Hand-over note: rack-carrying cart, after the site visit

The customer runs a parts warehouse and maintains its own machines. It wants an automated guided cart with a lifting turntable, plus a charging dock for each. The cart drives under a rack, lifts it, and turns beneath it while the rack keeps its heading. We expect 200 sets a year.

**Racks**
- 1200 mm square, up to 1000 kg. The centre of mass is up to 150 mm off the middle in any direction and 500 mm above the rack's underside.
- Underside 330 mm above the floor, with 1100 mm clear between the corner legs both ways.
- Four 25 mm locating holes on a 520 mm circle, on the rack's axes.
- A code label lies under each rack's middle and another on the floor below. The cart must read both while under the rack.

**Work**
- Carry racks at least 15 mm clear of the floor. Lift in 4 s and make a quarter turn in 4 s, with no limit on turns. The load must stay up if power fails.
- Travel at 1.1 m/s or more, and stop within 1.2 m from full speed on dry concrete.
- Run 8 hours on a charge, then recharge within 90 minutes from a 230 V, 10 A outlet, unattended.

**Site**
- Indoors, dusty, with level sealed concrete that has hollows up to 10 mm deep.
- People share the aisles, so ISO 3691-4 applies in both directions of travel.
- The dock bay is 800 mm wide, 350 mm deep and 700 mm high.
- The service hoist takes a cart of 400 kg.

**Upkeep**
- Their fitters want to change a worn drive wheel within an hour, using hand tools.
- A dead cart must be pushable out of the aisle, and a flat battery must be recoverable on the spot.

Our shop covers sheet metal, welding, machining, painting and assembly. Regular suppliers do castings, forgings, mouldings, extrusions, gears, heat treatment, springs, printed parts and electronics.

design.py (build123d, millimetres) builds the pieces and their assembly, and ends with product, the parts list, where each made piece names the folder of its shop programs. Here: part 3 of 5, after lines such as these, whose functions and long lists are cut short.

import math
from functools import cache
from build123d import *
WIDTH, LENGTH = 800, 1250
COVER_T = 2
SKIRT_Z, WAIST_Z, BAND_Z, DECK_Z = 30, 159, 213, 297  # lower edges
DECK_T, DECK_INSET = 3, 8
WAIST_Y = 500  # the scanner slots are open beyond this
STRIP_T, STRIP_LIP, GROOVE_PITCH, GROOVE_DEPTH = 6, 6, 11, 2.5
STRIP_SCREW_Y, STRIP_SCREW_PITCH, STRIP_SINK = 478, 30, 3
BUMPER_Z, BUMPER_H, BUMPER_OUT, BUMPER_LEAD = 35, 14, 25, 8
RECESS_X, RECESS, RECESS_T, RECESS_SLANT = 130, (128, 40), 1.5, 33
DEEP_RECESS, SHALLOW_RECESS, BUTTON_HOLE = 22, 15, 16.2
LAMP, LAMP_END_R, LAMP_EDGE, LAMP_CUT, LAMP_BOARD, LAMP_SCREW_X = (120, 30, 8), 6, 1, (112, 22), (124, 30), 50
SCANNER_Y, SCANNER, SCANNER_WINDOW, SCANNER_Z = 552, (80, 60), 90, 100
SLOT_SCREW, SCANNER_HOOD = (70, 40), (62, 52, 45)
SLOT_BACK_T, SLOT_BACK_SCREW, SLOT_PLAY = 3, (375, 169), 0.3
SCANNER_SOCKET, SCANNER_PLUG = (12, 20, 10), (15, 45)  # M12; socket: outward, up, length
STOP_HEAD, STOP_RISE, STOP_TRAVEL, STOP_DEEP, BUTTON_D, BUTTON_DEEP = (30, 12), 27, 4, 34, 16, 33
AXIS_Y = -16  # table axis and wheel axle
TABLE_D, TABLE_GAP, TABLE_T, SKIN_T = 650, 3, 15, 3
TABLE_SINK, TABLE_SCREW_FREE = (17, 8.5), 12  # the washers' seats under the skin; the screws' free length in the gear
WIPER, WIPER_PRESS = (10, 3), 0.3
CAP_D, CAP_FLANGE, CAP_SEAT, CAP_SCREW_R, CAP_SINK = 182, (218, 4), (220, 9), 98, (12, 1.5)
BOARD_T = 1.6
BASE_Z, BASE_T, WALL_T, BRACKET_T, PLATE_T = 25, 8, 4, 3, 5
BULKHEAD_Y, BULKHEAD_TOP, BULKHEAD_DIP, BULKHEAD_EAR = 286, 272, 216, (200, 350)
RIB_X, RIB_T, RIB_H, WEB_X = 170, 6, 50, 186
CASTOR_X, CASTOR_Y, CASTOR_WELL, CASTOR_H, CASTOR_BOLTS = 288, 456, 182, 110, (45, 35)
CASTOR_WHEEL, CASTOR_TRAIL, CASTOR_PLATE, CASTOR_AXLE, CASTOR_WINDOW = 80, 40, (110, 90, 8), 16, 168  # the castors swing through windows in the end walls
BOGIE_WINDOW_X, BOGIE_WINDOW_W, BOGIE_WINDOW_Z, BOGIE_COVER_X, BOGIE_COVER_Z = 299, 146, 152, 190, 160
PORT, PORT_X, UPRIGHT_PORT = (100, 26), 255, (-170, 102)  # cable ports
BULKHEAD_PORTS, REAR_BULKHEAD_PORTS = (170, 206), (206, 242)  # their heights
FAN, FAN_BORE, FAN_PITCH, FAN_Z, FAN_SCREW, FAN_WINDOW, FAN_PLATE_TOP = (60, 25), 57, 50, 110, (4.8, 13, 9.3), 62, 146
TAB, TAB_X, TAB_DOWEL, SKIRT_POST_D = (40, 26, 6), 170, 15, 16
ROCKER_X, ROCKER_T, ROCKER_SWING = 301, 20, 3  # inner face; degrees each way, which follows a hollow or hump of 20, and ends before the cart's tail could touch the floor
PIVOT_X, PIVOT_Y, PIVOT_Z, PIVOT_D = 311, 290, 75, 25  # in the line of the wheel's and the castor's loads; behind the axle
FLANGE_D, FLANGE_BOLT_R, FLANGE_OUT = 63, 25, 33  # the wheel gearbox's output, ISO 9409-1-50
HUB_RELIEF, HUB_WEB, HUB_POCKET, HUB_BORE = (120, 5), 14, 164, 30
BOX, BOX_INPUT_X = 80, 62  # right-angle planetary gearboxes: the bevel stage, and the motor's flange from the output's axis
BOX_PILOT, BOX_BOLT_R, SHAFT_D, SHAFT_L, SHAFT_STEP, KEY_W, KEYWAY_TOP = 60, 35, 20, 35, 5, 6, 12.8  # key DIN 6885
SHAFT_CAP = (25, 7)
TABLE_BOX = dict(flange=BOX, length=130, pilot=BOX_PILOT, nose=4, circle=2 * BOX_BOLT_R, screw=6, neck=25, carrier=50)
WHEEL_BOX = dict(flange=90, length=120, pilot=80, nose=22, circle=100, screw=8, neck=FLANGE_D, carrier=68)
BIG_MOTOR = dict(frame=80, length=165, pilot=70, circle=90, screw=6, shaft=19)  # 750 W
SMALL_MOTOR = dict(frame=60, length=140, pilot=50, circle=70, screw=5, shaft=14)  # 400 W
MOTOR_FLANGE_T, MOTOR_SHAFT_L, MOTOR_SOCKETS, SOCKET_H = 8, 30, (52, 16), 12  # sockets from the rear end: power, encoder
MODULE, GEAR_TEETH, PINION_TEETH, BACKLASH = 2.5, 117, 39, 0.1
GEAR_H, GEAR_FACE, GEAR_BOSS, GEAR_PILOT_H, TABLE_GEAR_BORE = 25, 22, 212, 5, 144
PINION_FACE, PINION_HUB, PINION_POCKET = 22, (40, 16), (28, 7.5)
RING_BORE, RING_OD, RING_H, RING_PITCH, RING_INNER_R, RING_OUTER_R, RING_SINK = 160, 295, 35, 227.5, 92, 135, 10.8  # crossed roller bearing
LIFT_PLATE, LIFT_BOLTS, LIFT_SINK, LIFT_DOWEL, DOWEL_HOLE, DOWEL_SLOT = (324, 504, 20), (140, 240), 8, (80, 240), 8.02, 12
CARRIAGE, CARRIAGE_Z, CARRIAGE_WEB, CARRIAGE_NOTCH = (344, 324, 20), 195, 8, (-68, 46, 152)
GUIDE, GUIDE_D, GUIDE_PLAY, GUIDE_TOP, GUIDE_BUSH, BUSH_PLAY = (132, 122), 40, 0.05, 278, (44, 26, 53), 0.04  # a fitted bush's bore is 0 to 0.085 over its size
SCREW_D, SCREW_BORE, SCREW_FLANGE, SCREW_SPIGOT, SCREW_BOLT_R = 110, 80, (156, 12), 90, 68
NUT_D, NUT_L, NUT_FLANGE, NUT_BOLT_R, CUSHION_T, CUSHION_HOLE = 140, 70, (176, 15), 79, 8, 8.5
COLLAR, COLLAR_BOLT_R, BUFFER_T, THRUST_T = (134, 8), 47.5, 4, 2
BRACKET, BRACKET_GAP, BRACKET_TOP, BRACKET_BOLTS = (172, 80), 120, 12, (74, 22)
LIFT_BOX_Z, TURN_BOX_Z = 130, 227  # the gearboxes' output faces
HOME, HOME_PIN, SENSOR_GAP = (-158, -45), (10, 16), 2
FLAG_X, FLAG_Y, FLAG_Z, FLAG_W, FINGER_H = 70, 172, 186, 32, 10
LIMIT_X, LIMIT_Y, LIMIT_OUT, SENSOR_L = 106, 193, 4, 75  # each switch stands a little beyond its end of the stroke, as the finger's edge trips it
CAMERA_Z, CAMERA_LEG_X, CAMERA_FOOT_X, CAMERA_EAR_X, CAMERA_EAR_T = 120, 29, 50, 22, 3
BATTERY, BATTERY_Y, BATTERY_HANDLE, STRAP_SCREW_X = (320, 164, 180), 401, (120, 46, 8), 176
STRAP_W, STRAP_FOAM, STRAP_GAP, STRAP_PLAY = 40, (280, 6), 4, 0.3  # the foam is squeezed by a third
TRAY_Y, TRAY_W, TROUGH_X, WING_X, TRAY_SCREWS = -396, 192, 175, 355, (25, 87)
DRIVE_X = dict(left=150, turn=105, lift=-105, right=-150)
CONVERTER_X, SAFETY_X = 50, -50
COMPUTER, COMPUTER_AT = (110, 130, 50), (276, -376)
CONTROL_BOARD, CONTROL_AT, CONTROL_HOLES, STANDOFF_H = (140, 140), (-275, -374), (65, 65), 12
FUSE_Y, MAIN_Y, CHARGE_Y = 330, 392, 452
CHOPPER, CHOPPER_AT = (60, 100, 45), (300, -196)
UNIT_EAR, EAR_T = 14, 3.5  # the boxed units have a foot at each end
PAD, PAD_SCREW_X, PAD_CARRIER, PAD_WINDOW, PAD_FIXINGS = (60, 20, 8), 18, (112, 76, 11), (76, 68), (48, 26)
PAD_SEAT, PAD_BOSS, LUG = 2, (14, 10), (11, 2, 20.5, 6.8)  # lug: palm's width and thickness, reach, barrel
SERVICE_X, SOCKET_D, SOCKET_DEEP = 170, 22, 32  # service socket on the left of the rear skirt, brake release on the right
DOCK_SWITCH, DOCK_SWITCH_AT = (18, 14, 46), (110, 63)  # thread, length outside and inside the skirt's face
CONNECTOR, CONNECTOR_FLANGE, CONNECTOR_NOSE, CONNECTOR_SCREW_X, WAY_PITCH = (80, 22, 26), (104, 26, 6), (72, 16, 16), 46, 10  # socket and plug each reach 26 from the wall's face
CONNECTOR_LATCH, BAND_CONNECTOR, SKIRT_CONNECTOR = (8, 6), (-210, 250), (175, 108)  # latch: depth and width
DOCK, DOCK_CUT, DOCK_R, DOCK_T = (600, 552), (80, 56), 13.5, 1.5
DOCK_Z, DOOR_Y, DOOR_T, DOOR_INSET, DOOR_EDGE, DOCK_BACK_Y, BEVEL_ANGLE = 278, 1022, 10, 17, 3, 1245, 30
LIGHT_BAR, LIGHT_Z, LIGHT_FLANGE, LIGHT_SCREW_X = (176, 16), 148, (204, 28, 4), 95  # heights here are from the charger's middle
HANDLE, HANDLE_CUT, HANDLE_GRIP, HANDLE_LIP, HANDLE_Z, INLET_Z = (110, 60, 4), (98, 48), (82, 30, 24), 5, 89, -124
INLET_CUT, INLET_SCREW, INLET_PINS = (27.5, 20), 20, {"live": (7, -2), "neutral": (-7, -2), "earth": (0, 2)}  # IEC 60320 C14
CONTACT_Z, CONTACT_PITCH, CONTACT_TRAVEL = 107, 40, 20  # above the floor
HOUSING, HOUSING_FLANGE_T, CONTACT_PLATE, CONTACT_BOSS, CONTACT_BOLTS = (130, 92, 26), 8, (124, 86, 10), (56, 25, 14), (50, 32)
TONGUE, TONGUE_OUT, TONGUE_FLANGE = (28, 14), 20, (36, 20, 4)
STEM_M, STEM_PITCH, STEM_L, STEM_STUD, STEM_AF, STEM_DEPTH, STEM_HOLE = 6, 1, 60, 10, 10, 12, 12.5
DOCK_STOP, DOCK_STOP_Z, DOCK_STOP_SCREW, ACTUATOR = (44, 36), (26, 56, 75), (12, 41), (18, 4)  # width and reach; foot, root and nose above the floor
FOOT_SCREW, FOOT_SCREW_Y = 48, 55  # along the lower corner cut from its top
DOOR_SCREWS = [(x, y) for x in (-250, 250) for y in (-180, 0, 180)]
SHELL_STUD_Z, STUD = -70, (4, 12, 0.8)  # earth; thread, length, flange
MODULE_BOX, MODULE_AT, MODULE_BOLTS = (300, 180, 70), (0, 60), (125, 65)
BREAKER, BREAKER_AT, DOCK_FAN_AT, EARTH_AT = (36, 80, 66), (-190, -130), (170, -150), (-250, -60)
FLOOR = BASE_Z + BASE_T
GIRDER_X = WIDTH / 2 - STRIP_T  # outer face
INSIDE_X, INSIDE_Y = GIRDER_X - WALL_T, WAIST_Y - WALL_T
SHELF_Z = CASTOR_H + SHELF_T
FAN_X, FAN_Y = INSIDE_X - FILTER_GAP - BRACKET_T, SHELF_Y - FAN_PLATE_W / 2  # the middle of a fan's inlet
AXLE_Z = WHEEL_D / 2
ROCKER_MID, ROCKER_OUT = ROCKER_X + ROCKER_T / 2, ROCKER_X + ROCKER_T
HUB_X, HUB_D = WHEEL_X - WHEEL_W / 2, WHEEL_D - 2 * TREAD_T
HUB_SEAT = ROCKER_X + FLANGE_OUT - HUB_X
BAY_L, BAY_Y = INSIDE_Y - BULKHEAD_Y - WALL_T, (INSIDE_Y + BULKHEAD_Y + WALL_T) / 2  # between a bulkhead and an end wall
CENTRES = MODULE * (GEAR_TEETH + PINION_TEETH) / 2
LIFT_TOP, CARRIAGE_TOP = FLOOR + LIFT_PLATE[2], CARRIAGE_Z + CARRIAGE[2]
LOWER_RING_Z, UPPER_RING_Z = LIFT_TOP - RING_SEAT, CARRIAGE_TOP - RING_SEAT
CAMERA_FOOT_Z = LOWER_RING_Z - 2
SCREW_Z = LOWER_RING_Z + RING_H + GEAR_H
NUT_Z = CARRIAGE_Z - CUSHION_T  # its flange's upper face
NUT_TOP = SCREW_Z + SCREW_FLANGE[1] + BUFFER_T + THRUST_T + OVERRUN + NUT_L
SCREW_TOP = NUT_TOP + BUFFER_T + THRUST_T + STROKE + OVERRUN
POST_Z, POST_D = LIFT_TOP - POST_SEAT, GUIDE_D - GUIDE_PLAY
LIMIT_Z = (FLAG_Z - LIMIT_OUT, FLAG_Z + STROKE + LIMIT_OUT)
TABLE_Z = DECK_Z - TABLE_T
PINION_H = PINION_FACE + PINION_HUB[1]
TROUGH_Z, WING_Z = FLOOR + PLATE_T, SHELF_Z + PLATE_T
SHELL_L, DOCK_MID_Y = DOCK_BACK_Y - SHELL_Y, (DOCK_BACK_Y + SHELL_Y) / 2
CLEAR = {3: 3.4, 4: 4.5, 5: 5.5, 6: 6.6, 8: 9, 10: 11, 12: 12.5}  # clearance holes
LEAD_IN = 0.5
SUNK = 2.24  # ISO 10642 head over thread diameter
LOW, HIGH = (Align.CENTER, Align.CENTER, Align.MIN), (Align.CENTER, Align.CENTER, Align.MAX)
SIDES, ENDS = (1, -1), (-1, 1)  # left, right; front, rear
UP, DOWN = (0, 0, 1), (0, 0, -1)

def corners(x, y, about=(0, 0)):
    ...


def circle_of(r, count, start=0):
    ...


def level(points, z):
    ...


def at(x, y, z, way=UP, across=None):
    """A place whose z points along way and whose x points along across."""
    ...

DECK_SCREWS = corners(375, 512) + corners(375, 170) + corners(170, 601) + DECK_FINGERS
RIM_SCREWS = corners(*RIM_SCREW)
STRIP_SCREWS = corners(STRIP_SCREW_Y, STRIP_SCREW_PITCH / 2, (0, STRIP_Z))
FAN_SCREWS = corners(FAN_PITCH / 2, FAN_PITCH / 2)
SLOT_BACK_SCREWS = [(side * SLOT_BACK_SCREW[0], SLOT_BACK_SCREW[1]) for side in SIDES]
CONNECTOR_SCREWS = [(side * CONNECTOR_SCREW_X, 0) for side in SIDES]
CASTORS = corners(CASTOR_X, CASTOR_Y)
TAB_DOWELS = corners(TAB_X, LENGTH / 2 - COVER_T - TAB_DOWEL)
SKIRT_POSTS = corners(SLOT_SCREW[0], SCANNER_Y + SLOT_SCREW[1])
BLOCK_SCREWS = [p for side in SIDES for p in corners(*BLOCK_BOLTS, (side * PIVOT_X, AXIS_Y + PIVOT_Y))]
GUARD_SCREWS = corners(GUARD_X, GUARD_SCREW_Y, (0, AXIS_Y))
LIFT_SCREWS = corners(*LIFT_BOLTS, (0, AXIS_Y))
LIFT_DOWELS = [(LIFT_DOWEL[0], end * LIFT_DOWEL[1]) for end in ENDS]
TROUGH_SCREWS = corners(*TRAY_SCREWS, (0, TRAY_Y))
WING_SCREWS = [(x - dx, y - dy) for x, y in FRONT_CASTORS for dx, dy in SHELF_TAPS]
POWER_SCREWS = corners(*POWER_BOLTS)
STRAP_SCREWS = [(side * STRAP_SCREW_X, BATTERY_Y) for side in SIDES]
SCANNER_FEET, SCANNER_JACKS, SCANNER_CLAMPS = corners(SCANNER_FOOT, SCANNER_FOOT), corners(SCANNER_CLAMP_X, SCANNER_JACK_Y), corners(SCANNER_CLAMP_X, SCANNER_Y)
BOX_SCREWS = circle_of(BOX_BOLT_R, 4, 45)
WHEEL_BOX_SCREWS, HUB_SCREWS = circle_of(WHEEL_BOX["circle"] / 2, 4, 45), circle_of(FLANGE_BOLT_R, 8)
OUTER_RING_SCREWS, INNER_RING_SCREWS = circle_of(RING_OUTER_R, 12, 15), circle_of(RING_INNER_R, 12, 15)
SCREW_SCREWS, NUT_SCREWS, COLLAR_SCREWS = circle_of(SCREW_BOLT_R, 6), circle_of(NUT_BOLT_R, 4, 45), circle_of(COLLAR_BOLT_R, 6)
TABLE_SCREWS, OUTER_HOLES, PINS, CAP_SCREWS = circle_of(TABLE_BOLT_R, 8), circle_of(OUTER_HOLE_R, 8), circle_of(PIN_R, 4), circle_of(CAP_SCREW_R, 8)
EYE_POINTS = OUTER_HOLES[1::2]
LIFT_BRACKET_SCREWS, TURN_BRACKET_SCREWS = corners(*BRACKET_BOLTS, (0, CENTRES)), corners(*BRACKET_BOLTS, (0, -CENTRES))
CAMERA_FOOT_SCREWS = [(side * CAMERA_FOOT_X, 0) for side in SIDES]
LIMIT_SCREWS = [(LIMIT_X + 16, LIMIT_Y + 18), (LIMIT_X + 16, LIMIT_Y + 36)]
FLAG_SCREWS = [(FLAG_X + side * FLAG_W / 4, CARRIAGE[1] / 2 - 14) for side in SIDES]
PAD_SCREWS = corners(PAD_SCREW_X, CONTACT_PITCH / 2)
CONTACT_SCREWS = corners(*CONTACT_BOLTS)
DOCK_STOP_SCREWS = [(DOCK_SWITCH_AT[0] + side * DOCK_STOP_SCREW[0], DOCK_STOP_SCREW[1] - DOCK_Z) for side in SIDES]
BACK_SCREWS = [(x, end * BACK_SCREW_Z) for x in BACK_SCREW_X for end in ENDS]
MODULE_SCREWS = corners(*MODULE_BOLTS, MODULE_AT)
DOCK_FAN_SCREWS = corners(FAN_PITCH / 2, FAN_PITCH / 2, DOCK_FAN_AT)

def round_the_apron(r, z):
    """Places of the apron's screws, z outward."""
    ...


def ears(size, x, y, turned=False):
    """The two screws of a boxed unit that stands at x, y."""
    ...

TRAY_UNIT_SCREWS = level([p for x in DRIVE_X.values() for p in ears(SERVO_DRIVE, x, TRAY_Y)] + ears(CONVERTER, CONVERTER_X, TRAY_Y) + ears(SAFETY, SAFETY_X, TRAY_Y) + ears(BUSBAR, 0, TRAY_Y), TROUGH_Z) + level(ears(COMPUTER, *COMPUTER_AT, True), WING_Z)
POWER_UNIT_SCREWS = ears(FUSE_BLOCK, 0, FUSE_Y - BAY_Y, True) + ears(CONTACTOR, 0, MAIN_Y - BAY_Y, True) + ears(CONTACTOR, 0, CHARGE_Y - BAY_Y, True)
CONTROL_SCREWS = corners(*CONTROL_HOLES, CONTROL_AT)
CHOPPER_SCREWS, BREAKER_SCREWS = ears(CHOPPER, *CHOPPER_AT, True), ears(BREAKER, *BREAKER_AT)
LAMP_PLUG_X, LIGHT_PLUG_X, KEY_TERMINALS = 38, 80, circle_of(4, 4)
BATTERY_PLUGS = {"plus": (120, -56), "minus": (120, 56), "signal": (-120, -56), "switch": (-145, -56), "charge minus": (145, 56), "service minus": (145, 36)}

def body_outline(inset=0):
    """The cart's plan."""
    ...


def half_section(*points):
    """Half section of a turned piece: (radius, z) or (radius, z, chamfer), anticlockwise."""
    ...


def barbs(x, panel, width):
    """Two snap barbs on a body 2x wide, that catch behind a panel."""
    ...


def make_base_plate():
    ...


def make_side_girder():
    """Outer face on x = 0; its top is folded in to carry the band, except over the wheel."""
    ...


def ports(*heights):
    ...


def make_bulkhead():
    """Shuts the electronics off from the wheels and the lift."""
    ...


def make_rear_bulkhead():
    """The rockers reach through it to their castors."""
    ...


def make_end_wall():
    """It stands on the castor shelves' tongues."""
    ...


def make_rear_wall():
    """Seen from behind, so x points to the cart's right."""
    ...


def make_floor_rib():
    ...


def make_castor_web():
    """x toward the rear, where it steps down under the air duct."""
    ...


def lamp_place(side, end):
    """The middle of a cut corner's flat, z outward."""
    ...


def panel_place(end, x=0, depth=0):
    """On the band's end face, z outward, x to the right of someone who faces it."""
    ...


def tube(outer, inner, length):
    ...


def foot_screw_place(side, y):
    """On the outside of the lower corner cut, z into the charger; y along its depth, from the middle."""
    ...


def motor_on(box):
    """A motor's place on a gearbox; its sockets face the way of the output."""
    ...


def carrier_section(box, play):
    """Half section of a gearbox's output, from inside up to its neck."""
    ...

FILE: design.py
def make_wheel_output():
    """Planet carrier with its flange, ISO 9409-1-50, on the gearbox's own taper roller bearings."""
    with BuildPart() as part:
        revolve(half_section(*carrier_section(WHEEL_BOX, -0.01), (FLANGE_D / 2 - 0.01, FLANGE_OUT, LEAD_IN), (0, FLANGE_OUT)), Axis.Z)
        with Locations((0, 0, FLANGE_OUT)):
            Hole(31.5 / 2, 6)
            with Locations(*HUB_SCREWS):
                Hole(6 / 2, 14)
    return part.part


def make_ball_screw():
    flange_r = SCREW_FLANGE[0] / 2
    with BuildPart() as part:
        revolve(half_section((SCREW_BORE / 2, -8), (SCREW_SPIGOT / 2 - 0.015, -8, 0.8), (SCREW_SPIGOT / 2 - 0.015, 0), (flange_r, 0), (flange_r, SCREW_FLANGE[1], 0.5),
                             (SCREW_D / 2, SCREW_FLANGE[1]), (SCREW_D / 2, SCREW_TOP - SCREW_Z), (SCREW_BORE / 2, SCREW_TOP - SCREW_Z)), Axis.Z)
        with Locations(*SCREW_SCREWS):
            Cylinder(8 / 2, SCREW_FLANGE[1], align=LOW, mode=Mode.SUBTRACT)
        with Locations(*level(COLLAR_SCREWS, SCREW_TOP - SCREW_Z)):
            Hole(5 / 2, 12)
    return part.part


def make_ball_nut():
    """The cushion lies on its flange, z = 0."""
    bore, body, flange_r, top = SCREW_D / 2 + 0.05, NUT_D / 2 - 0.02, NUT_FLANGE[0] / 2, NUT_TOP - NUT_Z
    with BuildPart() as part:
        revolve(half_section((bore, top - NUT_L), (body, top - NUT_L, 1), (body, -NUT_FLANGE[1]), (flange_r, -NUT_FLANGE[1], 0.5), (flange_r, 0), (body, 0), (body, top, 1), (bore, top)), Axis.Z)
        with Locations(*NUT_SCREWS):
            Hole(6 / 2)
    return part.part


def make_shoulder_screw():
    """ISO 7379, 8 x 16; its shoulder seats on z = 0."""
    under, top = CUSHION_T + CARRIAGE_WEB, CUSHION_T + CARRIAGE_WEB + 5.5
    with BuildPart() as part:
        revolve(half_section((0, -11), (3, -11, 0.6), (3, -2.6), (2.3, -2.6), (2.3, 0), (4, 0), (4, under), (6.5, under), (6.5, top, 0.5), (0, top)), Axis.Z)
        with BuildSketch(Plane.XY.offset(top)):
            RegularPolygon(4 / 2, 6, major_radius=False)
        extrude(amount=-3.3, mode=Mode.SUBTRACT)
    return part.part


def make_guide_post():
    with BuildPart() as part:
        Cylinder(POST_D / 2, GUIDE_TOP - POST_Z, align=LOW)
        chamfer(part.edges().filter_by(GeomType.CIRCLE), 2 * LEAD_IN)
    return part.part


def make_outer_ring():
    p, h, c = RING_PITCH / 2 + 0.25, 9.9, RING_H / 2
    with BuildPart() as part:
        revolve(half_section((p, 0), (RING_OD / 2, 0, 1.75), (RING_OD / 2, RING_H, 1.75), (p, RING_H), (p, c + h), (p + h, c), (p, c - h)), Axis.Z)
        with Locations(*level(OUTER_RING_SCREWS, RING_H)):
            CounterBoreHole(CLEAR[10] / 2, 17.5 / 2, RING_SINK)
    return part.part


def make_inner_ring():
    p, h, c = RING_PITCH / 2, 9.9, RING_H / 2
    with BuildPart() as part:
        revolve(half_section((RING_BORE / 2, 0, 1.75), (p - 0.25, 0), (p - 0.25, c - h), (p, c - h), (p + h, c), (p, c + h), (p - 0.25, c + h), (p - 0.25, RING_H), (RING_BORE / 2, RING_H, 1.75)), Axis.Z)
        with Locations(*INNER_RING_SCREWS):
            Hole(10 / 2)
    return part.part


def flanged_bush(bore, outside, length, flange_d):
    """Rolled steel lined with PTFE; its flange seats on z = 0."""
    wall = (outside - bore) / 2
    with BuildPart() as part:
        revolve(half_section((bore / 2, wall - length), (outside / 2, wall - length, 0.4), (outside / 2, 0), (flange_d / 2, 0), (flange_d / 2, wall), (bore / 2, wall, 0.8)), Axis.Z)
    return part.part


def circlip(groove, t, lug, width, hole, gap):
    """DIN 471, as it sits in its groove."""
    inner, across = groove / 2, gap / 2 + hole
    with BuildPart() as part:
        with BuildSketch():
            with Locations((0, 0.2 * width)):
                Circle(inner + 0.8 * width)
            Rectangle(gap + 4 * hole, inner + lug, align=(Align.CENTER, Align.MAX))
            Circle(inner + lug, mode=Mode.INTERSECT)
            Circle(inner, mode=Mode.SUBTRACT)
            Rectangle(gap, inner + 2 * lug, align=(Align.CENTER, Align.MAX), mode=Mode.SUBTRACT)
            with Locations(*[(side * across, -math.sqrt((inner + lug - hole) ** 2 - across ** 2)) for side in SIDES]):
                Circle(hole / 2, mode=Mode.SUBTRACT)
        extrude(amount=t)
    return part.part


def make_castor_plate():
    """The castor's plate and fork are drawn from the floor, about the swivel axis."""
    with BuildPart() as part:
        with BuildSketch(Plane.XY.offset(CASTOR_H)):
            RectangleRounded(*CASTOR_PLATE[:2], 10)
            with Locations(*corners(*CASTOR_BOLTS)):
                Circle(CLEAR[8] / 2, mode=Mode.SUBTRACT)
        extrude(amount=-CASTOR_PLATE[2])
        revolve(half_section((0, CASTOR_H - 14), (36, CASTOR_H - 14), (36, CASTOR_H - 11), (30, CASTOR_H - 11), (30, CASTOR_H - 8), (0, CASTOR_H - 8)), Axis.Z)
    return part.part


def make_castor_fork():
    top, axle = CASTOR_H - 8.1, CASTOR_WHEEL / 2
    with BuildPart() as part:
        revolve(half_section((0, top - 16), (42, top - 16, 3), (42, top, 1), (30.1, top), (30.1, top - 2.8), (36.1, top - 2.8), (36.1, top - 6), (0, top - 6)), Axis.Z)
        with BuildSketch(Plane.YZ):
            Polygon((-30, top - 16), (CASTOR_TRAIL - 16, axle - 16), (CASTOR_TRAIL + 16, axle - 16), (CASTOR_TRAIL + 16, axle + 8), (36, top - 16), align=None)
        extrude(amount=6.9, both=True)
        with Locations(*[at(0, CASTOR_TRAIL, axle, (side, 0, 0)) for side in SIDES]):
            Cylinder(CASTOR_AXLE / 2, 31.1, align=LOW)
            with Locations((0, 0, 31.1)):
                Cylinder(12, 3, align=LOW)
    return part.part


def make_castor_wheel():
    """One of a castor's twin wheels, which turn each by itself."""
    r, bore = CASTOR_WHEEL / 2, CASTOR_AXLE / 2 + 0.05
    with BuildPart() as part:
        revolve(half_section((bore, 7), (r, 7, 2), (r, 35, 2), (r - 10, 35), (r - 12, 31), (bore, 31)), Axis.Z)
    return part.part


def make_bumper():
    with BuildPart() as part:
        extrude(body_outline(-BUMPER_OUT), amount=BUMPER_H, dir=UP)
        fillet(part.edges().filter_by(Axis.Z, reverse=True), BUMPER_H / 2 - 0.5)
        extrude(body_outline(), amount=BUMPER_H, dir=UP, mode=Mode.SUBTRACT)
        with Locations(at(-TAB_X / 2, LENGTH / 2, BUMPER_H / 2, (0, -1, 0))):
            Cylinder(BUMPER_LEAD / 2 - 0.1, 2 * COVER_T, align=LOW)  # moulded sleeve of its lead
    return part.part


def make_stop_body():
    with BuildPart() as part:
        revolve(half_section((0, -9.5), (BUTTON_D / 2, -9.5), (BUTTON_D / 2, 0), (10, 0), (10, 9, 1), (7.6, 9), (7.6, 2), (0, 2)), Axis.Z)
    return part.part


def make_stop_head():
    r, low = STOP_HEAD[0] / 2, STOP_RISE - STOP_HEAD[1]
    with BuildPart() as part:
        revolve(half_section((0, 2 + STOP_TRAVEL), (7.5, 2 + STOP_TRAVEL), (7.5, low), (r, low, 2), (r, STOP_RISE), (0, STOP_RISE)), Axis.Z)
        fillet(part.edges().group_by(Axis.Z)[-1], 4)
        with PolarLocations(r + 1, 12):
            Cylinder(1.8, 2 * STOP_RISE, mode=Mode.SUBTRACT)  # grip
    return part.part


def make_stop_contacts():
    with BuildPart() as part:
        with BuildSketch(Plane.XY.offset(-9.5)):
            RectangleRounded(20, 20, 2)
        extrude(amount=15.5 - STOP_DEEP)
        with Locations(*level(corners(4.4, 6.6), -STOP_DEEP)):
            Box(2.8, 0.5, 6, align=LOW)
    return part.part


def make_push_button():
    with BuildPart() as part:
        revolve(half_section((0, 7 - BUTTON_DEEP), (7, 7 - BUTTON_DEEP), (7, -15), (BUTTON_D / 2, -15), (BUTTON_D / 2, 0), (9, 0), (9, 2, 0.8), (7.2, 2), (7.2, 1.6), (6, 1.6), (6, 2.3), (0, 2.3)), Axis.Z)
        with Locations(*level([(0, 0), *circle_of(4, 4)], -BUTTON_DEEP)):
            Box(0.5, 2.8, 7, align=LOW)
    return part.part


def make_key_switch():
    with BuildPart() as part:
        revolve(half_section((0, 7 - BUTTON_DEEP), (7, 7 - BUTTON_DEEP), (7, -15), (BUTTON_D / 2, -15), (BUTTON_D / 2, 0), (9.5, 0), (9.5, 5, 1), (0, 5)), Axis.Z)
        with Locations((0, 0, 5)):
            Box(1.5, 7, 12, align=HIGH, mode=Mode.SUBTRACT)
        with Locations(*level(KEY_TERMINALS, -BUTTON_DEEP)):
            Box(0.5, 2.8, 7, align=LOW)
    return part.part


def make_service_socket():
    r = SOCKET_D / 2
    with BuildPart() as part:
        revolve(half_section((0, 8 - SOCKET_DEEP), (r - 1, 8 - SOCKET_DEEP), (r - 1, -14), (r, -14), (r, 0), (15, 0), (15, 3), (13, 3), (13, 4), (14.5, 4), (14.5, 16, 1.5), (0, 16)), Axis.Z)
        with Locations(*[(0, end * 4.5, -SOCKET_DEEP) for end in ENDS]):
            Cylinder(2.5, 8, align=LOW)
    return part.part


def make_dock_switch():
    r, outside, inside = DOCK_SWITCH[0] / 2, *DOCK_SWITCH[1:]
    with BuildPart() as part:
        revolve(half_section((0, -inside), (4, -inside), (4, 4 - inside), (r, 4 - inside, 0.5), (r, outside, 0.5), (0, outside)), Axis.Z)
    return part.part


def make_dock_actuator():
    with BuildPart() as part:
        Cylinder(ACTUATOR[0] / 2 - 0.1, ACTUATOR[1], align=LOW)
    return part.part


def connector_nose(play):
    """One cut corner keys it."""
    with BuildSketch() as nose:
        Rectangle(CONNECTOR_NOSE[0] + play, CONNECTOR_NOSE[1] + play)
        chamfer(nose.vertices().sort_by_distance(CONNECTOR_NOSE[:2])[0], 5)
    return nose.sketch


def make_cover_socket():
    """Its mouth is flush with the wall's outer face, z = 0, so that the cover lifts past it."""
    with BuildPart() as part:
        Box(*CONNECTOR, align=HIGH)
        with BuildSketch(Plane.XY.offset(-WALL_T)):
            RectangleRounded(*CONNECTOR_FLANGE[:2], 3)
            with Locations(*CONNECTOR_SCREWS):
                Circle(4 / 2, mode=Mode.SUBTRACT)
        extrude(amount=-CONNECTOR_FLANGE[2])
        extrude(connector_nose(0.2), amount=CONNECTOR_NOSE[2], dir=DOWN, mode=Mode.SUBTRACT)
        with Locations((0, 0, -CONNECTOR_LATCH[0])):
            Box(CONNECTOR_NOSE[0] + 3, CONNECTOR_LATCH[1] + 1, 7, align=HIGH, mode=Mode.SUBTRACT)  # the plug's latches catch here
    return part.part


def make_cover_plug():
    """Squeezing the pads at its ends frees its two latches."""
    with BuildPart() as part:
        with BuildSketch():
            RectangleRounded(*CONNECTOR[:2], 3)
        extrude(amount=CONNECTOR[2])
        extrude(connector_nose(0), amount=CONNECTOR_NOSE[2] - 0.5, dir=DOWN)
        add(barbs(CONNECTOR_NOSE[0] / 2, *CONNECTOR_LATCH))
        with Locations((0, 0, 4)):
            Box(CONNECTOR[0] + 4, 10, 16, align=LOW)
    return part.part


def panel_nut(d):
    with BuildPart() as part:
        with BuildSketch():
            RegularPolygon(round(1.2 * d) / 2, 6, major_radius=False)
            Circle(d / 2, mode=Mode.SUBTRACT)
        extrude(amount=-4)
    return part.part

def make_lug():
    """Ring terminal for 10 mm2 and M6: its palm on z = 0, its wire toward x."""
    wide, t, reach, barrel = LUG
    with BuildPart() as part:
        with BuildSketch():
            Circle(wide / 2)
            Rectangle(reach - 8, wide, align=(Align.MIN, Align.CENTER))
            Circle(6.4 / 2, mode=Mode.SUBTRACT)
        extrude(amount=t)
        with Locations(at(reach, 0, barrel / 2 + 0.1, (1, 0, 0))):
            Cylinder(barrel / 2, 11, align=HIGH)
            Hole(4.8 / 2, 9)
    return part.part


def make_contact_stem():
    """Hexagon standoff M6, whose shoulder seats on z = 0."""
    with BuildPart() as part:
        Cylinder(0.59 * STEM_AF, STEM_L, align=LOW)
        chamfer(part.edges().filter_by(GeomType.CIRCLE), 0.08 * STEM_AF)  # turned ends, which cut the hexagon's corners
        with BuildSketch():
            RegularPolygon(STEM_AF / 2, 6, major_radius=False, rotation=30)
        extrude(amount=STEM_L, mode=Mode.INTERSECT)
        with Locations((0, 0, STEM_L)):
            Cylinder(STEM_M / 2, STEM_DEPTH, align=HIGH, mode=Mode.SUBTRACT)
        Cylinder(STEM_M / 2 - 0.65 * STEM_PITCH, 1.5 * STEM_PITCH, align=HIGH)  # undercut
        with Locations((0, 0, -1.5 * STEM_PITCH)):
            Cylinder(STEM_M / 2, STEM_STUD - 1.5 * STEM_PITCH, align=HIGH)  # stud
        chamfer(part.edges().group_by(Axis.Z)[0], 0.6 * STEM_PITCH)
    return part.part


def make_fan_screw():
    d, length, head = FAN_SCREW
    with BuildPart() as part:
        revolve(half_section((0, -length), (d / 2, -length, 1), (d / 2, (d - head) / 2), (head / 2, 0), (0, 0)), Axis.Z)
        with PolarLocations(0, 2, angular_range=180):
            Box(4.6, 1, 1.8, align=HIGH, mode=Mode.SUBTRACT)
    return part.part


def snap_in(front, cut, deep, panel, window, lip=0):
    """A unit whose bezel lies on a panel and whose barbs catch behind it; lip: how far its window lies below the middle."""
    with BuildPart() as part:
        Box(*front, align=LOW)
        chamfer(part.edges().group_by(Axis.Z)[-1], 2)
        Box(cut[0] - 0.4, cut[1] - 0.4, deep, align=HIGH)
        add(barbs(cut[0] / 2 - 0.2, panel, 16))
        with Locations((0, -lip, front[2])):
            Box(*window, align=HIGH, mode=Mode.SUBTRACT)
    return part.part


SCANNER_SOCKETS = [at(side * SCANNER[0] / 2, *SCANNER_SOCKET[:2], (side, 0, 0)) for side in SIDES]


def make_scanner():
    with BuildPart() as part:
        with BuildSketch():
            RectangleRounded(SCANNER[0], SCANNER[0], 12)
        extrude(amount=SCANNER[1])
        fillet(part.edges().group_by(Axis.Z)[-1], 3)
        with Locations(*SCANNER_FEET):
            Cylinder(5 / 2, 10, align=LOW, mode=Mode.SUBTRACT)
        with Locations(*SCANNER_SOCKETS):
            Cylinder(12 / 2, SCANNER_SOCKET[2], align=LOW)  # one on each side
    return part.part


def make_scanner_plug():
    r, length = SCANNER_PLUG[0] / 2, SCANNER_PLUG[1]
    with BuildPart() as part:
        revolve(half_section((6, 1), (r, 1, 0.5), (r, 14), (r - 1, 14), (r - 1, 32), (4.5, length), (0, length), (0, SCANNER_SOCKET[2]), (6, SCANNER_SOCKET[2])), Axis.Z)
    return part.part


def make_scanner_hood():
    with BuildPart() as part:
        Cone(SCANNER_HOOD[0] / 2, SCANNER_HOOD[1] / 2, SCANNER_HOOD[2], align=LOW)
        fillet(part.edges().group_by(Axis.Z)[-1], 4)
    return part.part


def make_camera():
    with BuildPart() as part:
        Box(34, 34, 30, align=LOW)
        Box(2 * CAMERA_EAR_X + 8, 12, CAMERA_EAR_T, align=LOW)
        Cylinder(11, 44, align=LOW)
        with Locations((-CAMERA_EAR_X, 0), (CAMERA_EAR_X, 0)):
            Hole(CLEAR[3] / 2)
    return part.part


def make_proximity_switch():
    """Its face on z = 0."""
    with BuildPart() as part:
        revolve(half_section((0, -SENSOR_L), (4, -SENSOR_L), (4, 3 - SENSOR_L), (6, 3 - SENSOR_L, 0.5), (6, 0, 0.5), (0, 0)), Axis.Z)
    return part.part


def boxed(size, plugs, feet=True, taps=()):
    """A unit in a case, with its keyed sockets on top."""
    with BuildPart() as part:
        with BuildSketch():
            RectangleRounded(*size[:2], 3)
        extrude(amount=size[2])
        with Locations(*level(plugs.values(), size[2])):
            Box(10, 10, SOCKET_H, align=LOW)
        if feet:
            Box(24, size[1] + 2 * UNIT_EAR, EAR_T, align=LOW)
            with Locations(*ears(size, 0, 0)):
                Hole(CLEAR[4] / 2)
        for tap in taps:
            with Locations(tap):
                Cylinder(4 / 2, 8, align=LOW, mode=Mode.SUBTRACT)
    return part.part


def make_battery():
    """With its two handles folded down beside the strap."""
    length, reach, bar = BATTERY_HANDLE
    hinge = STRAP_W / 2 + 6
    with BuildPart() as part:
        add(boxed(BATTERY, BATTERY_PLUGS, feet=False))
        with BuildSketch(Plane.XY.offset(BATTERY[2])):
            with GridLocations(0, 2 * hinge + reach, 1, 2):
                RectangleRounded(length, reach, 12)
                RectangleRounded(length - 2 * bar, reach - 2 * bar, 4, mode=Mode.SUBTRACT)
        extrude(amount=bar)
        with Locations(*level(corners(length / 4, hinge + bar / 2), BATTERY[2])):
            Box(20, bar + 4, bar + 2, align=LOW)
    return part.part


def make_table_wiper():
    """Felt under the deck's edge, which presses on the table's apron and shuts the gap."""
    return tube(TABLE_D + 2 * (WIPER[0] - WIPER_PRESS), TABLE_D - 2 * WIPER_PRESS, WIPER[1])


def make_fan():
    with BuildPart() as part:
        with BuildSketch():
            RectangleRounded(FAN[0], FAN[0], 4)
            Circle(FAN_BORE / 2, mode=Mode.SUBTRACT)
            with Locations(*FAN_SCREWS):
                Circle(4.3 / 2, mode=Mode.SUBTRACT)
        extrude(amount=FAN[1])
        Cylinder(14, FAN[1] - 2, align=LOW)
        with PolarLocations(FAN_BORE / 4 + 1, 4):
            Box(FAN_BORE / 2, 3, 3, align=LOW)
        with Locations((0, 0, 13)):
            with PolarLocations(20, 7):
                Box(15, 1.2, 18, rotation=(40, 0, 0))
    return part.part


@cache
def make_grommet():
    """Lines a cable port in a wall that lies on z = 0."""
    with BuildPart() as part:
        for grow, z, t in ((8, -2, 2), (0, 0, WALL_T), (8, WALL_T, 2)):
            with BuildSketch(Plane.XY.offset(z)):
                SlotOverall(PORT[0] + grow, PORT[1] + grow)
                SlotOverall(PORT[0] - 4, PORT[1] - 4, mode=Mode.SUBTRACT)
            extrude(amount=t)
    return part.part


def make_mains_inlet():
    with BuildPart() as part:
        with BuildSketch():
            RectangleRounded(31, 24, 2)
            with Locations((-INLET_SCREW, 0), (INLET_SCREW, 0)):
                Circle(5)
            make_hull()
        extrude(amount=3)
        with BuildSketch():
            RectangleRounded(INLET_CUT[0] - 0.4, INLET_CUT[1] - 0.4, 2.3)
        extrude(amount=-16)
        with BuildSketch(Plane.XY.offset(3)):
            Polygon((-12.3, -8.3), (12.3, -8.3), (12.3, 3.3), (7.3, 8.3), (-7.3, 8.3), (-12.3, 3.3), align=None)
        extrude(amount=-16.5, mode=Mode.SUBTRACT)
        with Locations(*level(INLET_PINS.values(), -14)):
            Box(2, 4, 15.5, align=LOW)
            Box(0.8, 6.3, 10, align=HIGH)
        with Locations((-INLET_SCREW, 0, 3), (INLET_SCREW, 0, 3)):
            CounterSinkHole(CLEAR[3] / 2, SUNK * 3 / 2, counter_sink_angle=90)
    return part.part


def make_weld_stud():
    d, length, flange_t = STUD
    with BuildPart() as part:
        revolve(half_section((0, 0), (d / 2 + 0.75, 0), (d / 2 + 0.75, flange_t), (d / 2, flange_t), (d / 2, length, d / 10), (0, length)), Axis.Z)
    return part.part


HEADS = {"ISO4762": {3: (5.5, 3), 4: (7, 4), 5: (8.5, 5), 6: (10, 6), 8: (13, 8), 10: (16, 10)}, "ISO7380": {3: (5.7, 1.65), 4: (7.6, 2.2), 5: (9.5, 2.75), 6: (10.5, 3.3)}}
NUTS = {"ISO4032": {3: (5.5, 2.4), 4: (7, 3.2), 6: (10, 5.2)}, "ISO4035": {12: (18, 6)}}
WASHERS = {"ISO7089": 1.6, "DIN137": 0.5}


@cache
def standard(name):
    """A screw, nut, dowel, standoff or washer."""
    norm, size = name.split()[:2]
    d, length = ([int(v) for v in size.strip("M").split("x")] + [0])[:2]
    with BuildPart() as part:
        if norm in NUTS:
            with BuildSketch():
                RegularPolygon(NUTS[norm][d][0] / 2, 6, major_radius=False)
            extrude(amount=NUTS[norm][d][1])
            Hole(d / 2)
        elif norm == "ISO2338":
            revolve(half_section((0, 0), (d / 2, 0, d / 10), (d / 2, length, d / 10), (0, length)), Axis.Z)
        elif norm == "STANDOFF":
            add(tube(4.2, d, length))
        elif norm in WASHERS:
            add(tube(2 * d, d + 0.4, WASHERS[norm]))
        else:
            across, high = HEADS[norm][d] if norm in HEADS else (SUNK * d, 0)
            head = {"ISO4762": [(d / 2, 0), (across / 2, 0), (across / 2, high, high / 10)], "ISO10642": [(d / 2, (d - across) / 2), (across / 2, 0)], "ISO4026": [(d / 2, 0)],
                    "ISO7380": [(d / 2, 0), (across / 2, 0), (across / 2, 0.15 * high), (0.39 * across, 0.62 * high), (0.22 * across, high)]}[norm]
            revolve(half_section((0, -length), (d / 2, -length, d / 10), *head, (0, high)), Axis.Z)
            with BuildSketch(Plane.XY.offset(high)):
                RegularPolygon({"ISO4762": 0.4, "ISO4026": 0.25}.get(norm, 0.31) * d, 6, major_radius=False)
            extrude(amount=-0.4 * d, mode=Mode.SUBTRACT)
    return part.part


# ================================================================ where things stand
ORIGIN, FLIP = Location(), Location((0, 0, 0), (180, 0, 0))


def rise(z):
    return Location((0, 0, z))


def on(places, points=((0, 0),), z=0, way=UP):
    """A pattern of points at height z on each of these places."""
    return [place * at(x, y, z, way) for place in (places if isinstance(places, list) else [places]) for x, y in points]


def centre(z, turn=0):
    """On the table's axis."""
    return Location((0, AXIS_Y, z), (0, 0, turn))


def axles(x):
    """On the wheel axle, left and right; z outward, x to the rear."""
    return [at(side * x, AXIS_Y, AXLE_Z, (side, 0, 0), (0, 1, 0)) for side in SIDES]


def pivots(x):
    """On the rockers' pivot axis, x outward from each pivot block's middle."""
    return [at(side * (PIVOT_X + x), AXIS_Y + PIVOT_Y, PIVOT_Z, (side, 0, 0), (0, 1, 0)) for side in SIDES]


def across_cart(y):
    """Upright, at the front and the rear; z outward."""
    return [at(0, end * y, 0, (0, end, 0), (-end, 0, 0)) for end in ENDS]


def slots(z):
    """On the scanners' axes; y outward."""
    return [at(0, end * SCANNER_Y, z, UP, (end, 0, 0)) for end in ENDS]


def dock(y, z=0):
    return at(0, y, DOCK_Z + z, (0, -1, 0))


def meshing(bearing):
    """Direction of a pinion's key, such that its teeth meet the large gear's from that bearing."""
    turn = math.radians(bearing + 180 + (bearing * GEAR_TEETH / 360 % 1 + 0.5) * 360 / PINION_TEETH)
    return math.cos(turn), math.sin(turn), 0


GIRDERS = [at(side * GIRDER_X, 0, 0, UP, (side, 0, 0)) for side in SIDES]
GIRDER_FACES = [at(side * GIRDER_X, 0, 0, (side, 0, 0), (0, side, 0)) for side in SIDES]
FANS = [at(side * FAN_X, -FAN_Y, FAN_Z, (-side, 0, 0), (0, -side, 0)) for side in SIDES]
END_FACES = across_cart(WAIST_Y)
GROMMETS = [*[place for wall, heights in zip(across_cart(BULKHEAD_Y), (BULKHEAD_PORTS, REAR_BULKHEAD_PORTS)) for place in on(wall, ports(*heights))], at(UPRIGHT_PORT[0], INSIDE_Y, UPRIGHT_PORT[1], (0, 1, 0), UP)]
CONNECTORS = [*[at(BAND_CONNECTOR[0], end * WAIST_Y, BAND_CONNECTOR[1], (0, end, 0), (end, 0, 0)) for end in ENDS], at(SKIRT_CONNECTOR[0], WAIST_Y, SKIRT_CONNECTOR[1], (0, 1, 0), UP)]  # front band, rear band, skirt
LAMPS = [lamp_place(side, end) for side in SIDES for end in ENDS]
STOPS = [panel_place(end, -RECESS_X, DEEP_RECESS) for end in ENDS]
BUTTONS = [panel_place(end, RECESS_X, SHALLOW_RECESS) for end in ENDS]
PAD_PLACE = at(0, LENGTH / 2 - COVER_T, CONTACT_Z, (0, 1, 0), (-1, 0, 0))
PADS = on(PAD_PLACE, [(0, CONTACT_PITCH / 2), (0, -CONTACT_PITCH / 2)], -PAD_SEAT)
SERVICE_PLACE, KEY_PLACE = (PAD_PLACE * Location((-side * SERVICE_X, 0, COVER_T)) for side in SIDES)
DOCK_SWITCH_PLACE = at(DOCK_SWITCH_AT[0], LENGTH / 2, DOCK_SWITCH_AT[1], (0, 1, 0))
SCANNER_PLUGS = [place * socket for place in slots(SCANNER_Z) for socket in SCANNER_SOCKETS]
LIFT_BOX, TURN_BOX = at(0, AXIS_Y + CENTRES, LIFT_BOX_Z, DOWN, (-1, 0, 0)), at(0, AXIS_Y - CENTRES, TURN_BOX_Z)
PINION_SHAFTS = [at(0, AXIS_Y + CENTRES, LIFT_BOX_Z, DOWN, meshing(90)), at(0, AXIS_Y - CENTRES, TURN_BOX_Z, UP, meshing(270))]
WHEEL_MOTORS = [at(side * (ROCKER_X + BOX / 2 - WHEEL_BOX["length"]), AXIS_Y + BOX_INPUT_X, AXLE_Z, (0, -1, 0), UP) for side in SIDES]
TABLE_MOTORS = [LIFT_BOX * motor_on(TABLE_BOX), TURN_BOX * motor_on(TABLE_BOX)]
SHAFT_ENDS = [place * rise(SHAFT_STEP + PINION_H - PINION_POCKET[1]) for place in PINION_SHAFTS]
CAMERAS = [centre(CAMERA_Z + COVER_T), centre(CAMERA_Z) * FLIP]
LIMIT_FACE = FLAG_Y + COVER_T / 2 + SENSOR_GAP
SENSORS = [at(LIMIT_X, AXIS_Y + LIMIT_FACE, z, (0, -1, 0)) for z in LIMIT_Z] + on(centre(DECK_Z - HOME_PIN[1] - SENSOR_GAP), [HOME])
DRIVES = {name: Location((x, TRAY_Y, TROUGH_Z)) for name, x in DRIVE_X.items()}
CONVERTER_PLACE, SAFETY_PLACE, BUSBAR_PLACE = (Location((x, TRAY_Y, TROUGH_Z)) for x in (CONVERTER_X, SAFETY_X, 0))
COMPUTER_PLACE, CONTROL_PLACE = Location((*COMPUTER_AT, WING_Z), (0, 0, 90)), Location((*CONTROL_AT, SHELF_Z + STANDOFF_H))
FUSE_PLACE, MAIN_PLACE, CHARGE_PLACE = (Location((CASTOR_X, y, BOGIE_COVER_Z + PLATE_T), (0, 0, 90)) for y in (FUSE_Y, MAIN_Y, CHARGE_Y))
POWER_PLACE, BATTERY_PLACE = Location((CASTOR_X, BAY_Y, BOGIE_COVER_Z)), Location((0, BATTERY_Y, FLOOR + COVER_T))
CHOPPER_PLACE = Location((*CHOPPER_AT, FLOOR), (0, 0, 90))
DOOR, BACK, SHELL = dock(DOOR_Y + DOOR_T), dock(DOCK_BACK_Y), dock(DOCK_MID_Y)
LIGHT, CONTACT_PLACE = dock(DOOR_Y + DOOR_T, LIGHT_Z), dock(DOOR_Y, CONTACT_Z - DOCK_Z)
DOCK_STOP_PLACE = at(DOCK_SWITCH_AT[0], DOOR_Y, DOCK_SWITCH_AT[1], (0, -1, 0))
CONTACTS = on(CONTACT_PLACE, [(0, CONTACT_PITCH / 2), (0, -CONTACT_PITCH / 2)], HOUSING[2])
STEMS = on(CONTACTS, z=-TONGUE_FLANGE[2], way=DOWN)
LUGS = [place * at(0, 0, -PAD_BOSS[1], DOWN, (-1, 0, 0)) for place in PADS] + [place * at(0, 0, STEM_L, UP, (end, 0, 0)) for place, end in zip(STEMS, ENDS)]
MODULE_PLACE, BREAKER_PLACE, DOCK_FAN = on(BACK, [MODULE_AT, BREAKER_AT, DOCK_FAN_AT], COVER_T)
INLET = at(-DOCK[0] / 2, DOCK_MID_Y, DOCK_Z + INLET_Z, (-1, 0, 0), (0, -1, 0))
SHELL_STUD = at(DOCK_T - DOCK[0] / 2, DOCK_MID_Y, DOCK_Z + SHELL_STUD_Z, (1, 0, 0))
PAIR = lambda x: [(-x, 0), (x, 0)]

# every screw, nut and pin: its standard and its places; threads in the wheels, bogies, castors, lift and table go in with medium threadlocker, those that carry current clean and dry
FIXINGS = {
    "Castor screw": ("ISO4762 M8x16", on(on(ORIGIN, CASTORS), corners(*CASTOR_BOLTS), CASTOR_H - CASTOR_PLATE[2], DOWN)),
    "Block screw": ("ISO10642 M8x25", on(ORIGIN, BLOCK_SCREWS, BASE_Z, DOWN)),
    "Wheel gearbox screw": ("ISO4762 M8x35", on(axles(ROCKER_OUT), WHEEL_BOX_SCREWS)),
    "Hub screw": ("ISO4762 M6x25", on(axles(HUB_X), HUB_SCREWS, HUB_SEAT + HUB_WEB)),
    "Guard screw": ("ISO4762 M6x10", on(ORIGIN, GUARD_SCREWS, FLOOR + COVER_T)),
    "Wheel motor screw": ("ISO4762 M6x20", on(WHEEL_MOTORS, circle_of(BIG_MOTOR["circle"] / 2, 4, 45), -MOTOR_FLANGE_T, DOWN)),
    "Shaft screw": ("ISO10642 M8x25", on(SHAFT_ENDS, z=SHAFT_CAP[1])),
    "Lift dowel": ("ISO2338 8x24", on(centre(BASE_Z), LIFT_DOWELS)),
    "Lift plate screw": ("ISO4762 M8x20", on(ORIGIN, LIFT_SCREWS, LIFT_TOP - LIFT_SINK)),
    "Outer ring screw": ("ISO4762 M10x40", on([centre(LOWER_RING_Z), centre(UPPER_RING_Z)], OUTER_RING_SCREWS, RING_H - RING_SINK)),
    "Inner ring screw": ("ISO4762 M10x40", on([centre(LOWER_RING_Z), centre(UPPER_RING_Z)], INNER_RING_SCREWS, RING_H + GEAR_H - 11)),
    "Ball screw bolt": ("ISO4762 M8x30", on(centre(SCREW_Z), SCREW_SCREWS, 10 - GEAR_H - GEAR_PILOT_H, DOWN)),
    "Collar screw": ("ISO10642 M5x16", on(centre(SCREW_TOP), COLLAR_SCREWS, COLLAR[1])),
    "Gearbox screw": ("ISO4762 M6x25", on([LIFT_BOX, TURN_BOX], BOX_SCREWS, BRACKET_TOP)),
    "Lift bracket screw": ("ISO4762 M8x90", on(centre(LIFT_BOX_Z), LIFT_BRACKET_SCREWS)),
    "Turn bracket screw": ("ISO4762 M8x40", on(centre(TURN_BOX_Z + BRACKET_TOP), TURN_BRACKET_SCREWS)),
    "Table motor screw": ("ISO4762 M5x20", on(TABLE_MOTORS, circle_of(SMALL_MOTOR["circle"] / 2, 4, 45), -MOTOR_FLANGE_T, DOWN)),
    "Camera screw": ("ISO4762 M3x12", on(CAMERAS[0], PAIR(CAMERA_EAR_X), CAMERA_EAR_T)),
    "Camera nut": ("ISO4032 M3", on(CAMERAS[1], PAIR(CAMERA_EAR_X), CAMERA_EAR_T)),
    "Camera bracket screw": ("ISO4762 M4x8", on(centre(CAMERA_FOOT_Z), CAMERA_FOOT_SCREWS, COVER_T)),
    "Sensor bracket screw": ("ISO4762 M5x20", on(centre(LIFT_TOP), LIMIT_SCREWS, BRACKET_T)),
    "Flag screw": ("ISO4762 M4x8", on(centre(CARRIAGE_TOP), FLAG_SCREWS, COVER_T)),
    "Sensor nut": ("ISO4035 M12x1", on(SENSORS[:2], z=LIMIT_FACE - LIMIT_Y) + on(SENSORS[:2], z=LIMIT_FACE - LIMIT_Y - BRACKET_T, way=DOWN) + on(centre(CARRIAGE_TOP), [HOME])),
    "Home pin": (f"ISO2338 {HOME_PIN[0]}x{HOME_PIN[1]}", on(centre(DECK_Z - HOME_PIN[1]), [HOME])),
    "Table washer": ("ISO7089 M8", on(centre(DECK_Z), TABLE_SCREWS, -TABLE_SINK[1])),  # hardened, 300 HV
    "Table screw": ("ISO4762 M8x40", on(centre(DECK_Z), TABLE_SCREWS, WASHERS["ISO7089"] - TABLE_SINK[1])),  # class 12.9, tightened to 40 N m
    "Pin screw": ("ISO10642 M6x16", on(centre(TABLE_Z), PINS, 0, DOWN)),
    "Apron screw": ("ISO10642 M3x10", [centre(TABLE_Z) * place for place in round_the_apron(TABLE_D / 2, TABLE_T / 2)]),
    "Cap screw": ("ISO7380 M4x8", on(centre(DECK_Z), CAP_SCREWS, CAP_FLANGE[1] - CAP_SEAT[1] - CAP_SINK[1])),
    "Eye point plug": ("ISO4026 M12x12", on(centre(DECK_Z), EYE_POINTS)),
    "Skirt screw": ("ISO10642 M6x20", on(ORIGIN, SKIRT_POSTS, BASE_Z, DOWN)),
    "Skirt dowel": ("ISO2338 6x16", on(ORIGIN, TAB_DOWELS, BASE_Z)),
    "Scanner jack screw": ("ISO4026 M5x10", on(slots(FLOOR), SCANNER_JACKS, 10)),
    "Scanner clamp screw": ("ISO4762 M6x12", on(ORIGIN, SCANNER_CLAMPS, FLOOR + PLATE_T)),
    "Scanner screw": ("ISO4762 M5x12", on(slots(SCANNER_Z), SCANNER_FEET, -PLATE_T, DOWN)),
    "Slot screw": ("ISO7380 M5x12", on(ORIGIN, SKIRT_POSTS, WAIST_Z)),
    "Slot back screw": ("ISO10642 M4x8", on(END_FACES, SLOT_BACK_SCREWS, SLOT_BACK_T)),
    "Connector screw": ("ISO10642 M4x10", on(CONNECTORS, CONNECTOR_SCREWS)),
    "Chopper screw": ("ISO4762 M4x8", on(ORIGIN, CHOPPER_SCREWS, FLOOR + EAR_T)),
    "Pad screw": ("ISO10642 M5x16", on(PAD_PLACE, PAD_SCREWS, -PAD_CARRIER[2], DOWN)),
    "Lug washer": ("DIN137 M6", on(LUGS, z=LUG[1])),
    "Lug screw": ("ISO4762 M6x12", on(LUGS, z=LUG[1] + WASHERS["DIN137"])),
    "Carrier screw": ("ISO7380 M4x12", on(PAD_PLACE, corners(*PAD_FIXINGS), COVER_T)),
    "Strip screw": ("ISO7380 M4x8", on(GIRDER_FACES, STRIP_SCREWS, STRIP_T - STRIP_SINK)),
    "Lamp screw": ("ISO4762 M3x8", on(LAMPS, PAIR(LAMP_SCREW_X), -COVER_T - BOARD_T, DOWN)),
    "Rim screw": ("ISO10642 M4x10", on(ORIGIN, RIM_SCREWS, DECK_Z)),
    "Deck screw": ("ISO10642 M4x8", on(ORIGIN, DECK_SCREWS, DECK_Z + DECK_T)),
    "Strap screw": ("ISO4762 M6x12", on(ORIGIN, STRAP_SCREWS, FLOOR + 2 * COVER_T)),
    "Trough screw": ("ISO4762 M6x12", on(ORIGIN, TROUGH_SCREWS, TROUGH_Z)),
    "Shelf screw": ("ISO4762 M5x12", on(ORIGIN, WING_SCREWS, WING_Z)),
    "Power plate screw": ("ISO4762 M5x12", on(POWER_PLACE, POWER_SCREWS, PLATE_T)),
    "Tray unit screw": ("ISO4762 M4x8", [Location((x, y, z + EAR_T)) for x, y, z in TRAY_UNIT_SCREWS]),
    "Power unit screw": ("ISO4762 M4x8", on(POWER_PLACE, POWER_UNIT_SCREWS, PLATE_T + EAR_T)),
    "Standoff": (f"STANDOFF M3x{STANDOFF_H}", on(ORIGIN, CONTROL_SCREWS, SHELF_Z)),
    "Board screw": ("ISO4762 M3x8", on(CONTROL_PLACE, corners(*CONTROL_HOLES), BOARD_T)),
}
DOCK_FIXINGS = {
    "Door screw": ("ISO4762 M3x8", on(DOOR, DOOR_SCREWS, -DOCK_T, DOWN)),
    "Light screw": ("ISO4762 M3x12", on(LIGHT, PAIR(LIGHT_SCREW_X), -LIGHT_FLANGE[2] - BOARD_T, DOWN)),
    "Contact washer": ("ISO7089 M6", on(CONTACT_PLACE, CONTACT_SCREWS, HOUSING[2] + CONTACT_PLATE[2] - 5)),
    "Contact screw": ("ISO7380 M6x55", on(CONTACT_PLACE, CONTACT_SCREWS, HOUSING[2] + CONTACT_PLATE[2] - 3.4)),
    "Contact nut": ("ISO4032 M6", on(CONTACT_PLACE, CONTACT_SCREWS, -DOOR_T - DOCK_T, DOWN)),
    "Dock stop screw": ("ISO4762 M6x25", on(DOOR, DOCK_STOP_SCREWS, -DOCK_T, DOWN)),
    "Foot screw": ("ISO4762 M6x12", on([SHELL * foot_screw_place(side, end * FOOT_SCREW_Y) for side in SIDES for end in ENDS], z=DOCK_T)),
    "Inlet screw": ("ISO10642 M3x10", on(INLET, PAIR(INLET_SCREW), 3)),
    "Inlet nut": ("ISO4032 M3", on(INLET, PAIR(INLET_SCREW), -DOCK_T, DOWN)),
    "Module screw": ("ISO7380 M4x8", on(BACK, MODULE_SCREWS, 0, DOWN)),
    "Breaker screw": ("ISO7380 M4x12", on(BACK, BREAKER_SCREWS, 0, DOWN)),
    "Breaker nut": ("ISO4032 M4", on(BACK, BREAKER_SCREWS, COVER_T + EAR_T)),
    "Earth stud": ("ISO7380 M4x12", on(BACK, [EARTH_AT], 0, DOWN)),
    "Earth nut": ("ISO4032 M4", on(BACK, [EARTH_AT], COVER_T) + on(SHELL_STUD, z=STUD[2])),
    "Lug nut": ("ISO4032 M4", on(BACK, [EARTH_AT], COVER_T + NUTS["ISO4032"][4][1]) + on(SHELL_STUD, z=STUD[2] + NUTS["ISO4032"][4][1])),
    "Charger fan screw": ("ISO4762 M4x35", on(BACK, DOCK_FAN_SCREWS, 0, DOWN)),
    "Charger fan nut": ("ISO4032 M4", on(DOCK_FAN, FAN_SCREWS, FAN[1])),
    "Back screw": ("ISO7380 M4x8", on(BACK, BACK_SCREWS, 0, DOWN)),
}
FIXINGS |= DOCK_FIXINGS


def places_of(name):
    return FIXINGS[name][1]


def fixing(name):
    return standard(FIXINGS[name][0])


if __name__ == "__main__":
    assembly = Compound(children=[
        # frame
        rise(BASE_Z) * make_base_plate(),  # Base plate-1
        *[place * make_side_girder() for place in GIRDERS],  # Side girder

        across_cart(BULKHEAD_Y)[0] * make_bulkhead(),  # Bulkhead-1
        across_cart(BULKHEAD_Y)[1] * make_rear_bulkhead(),  # Rear bulkhead-1
        END_FACES[0] * make_end_wall(),  # End wall-1
        END_FACES[1] * make_rear_wall(),  # Rear wall-1
        *[at(side * RIB_X, 0, FLOOR, (1, 0, 0)) * make_floor_rib() for side in SIDES],  # Floor rib
        *[at(side * (WEB_X + WALL_T / 2), -BAY_Y, FLOOR, (1, 0, 0)) * make_castor_web() for side in SIDES],  # Castor web
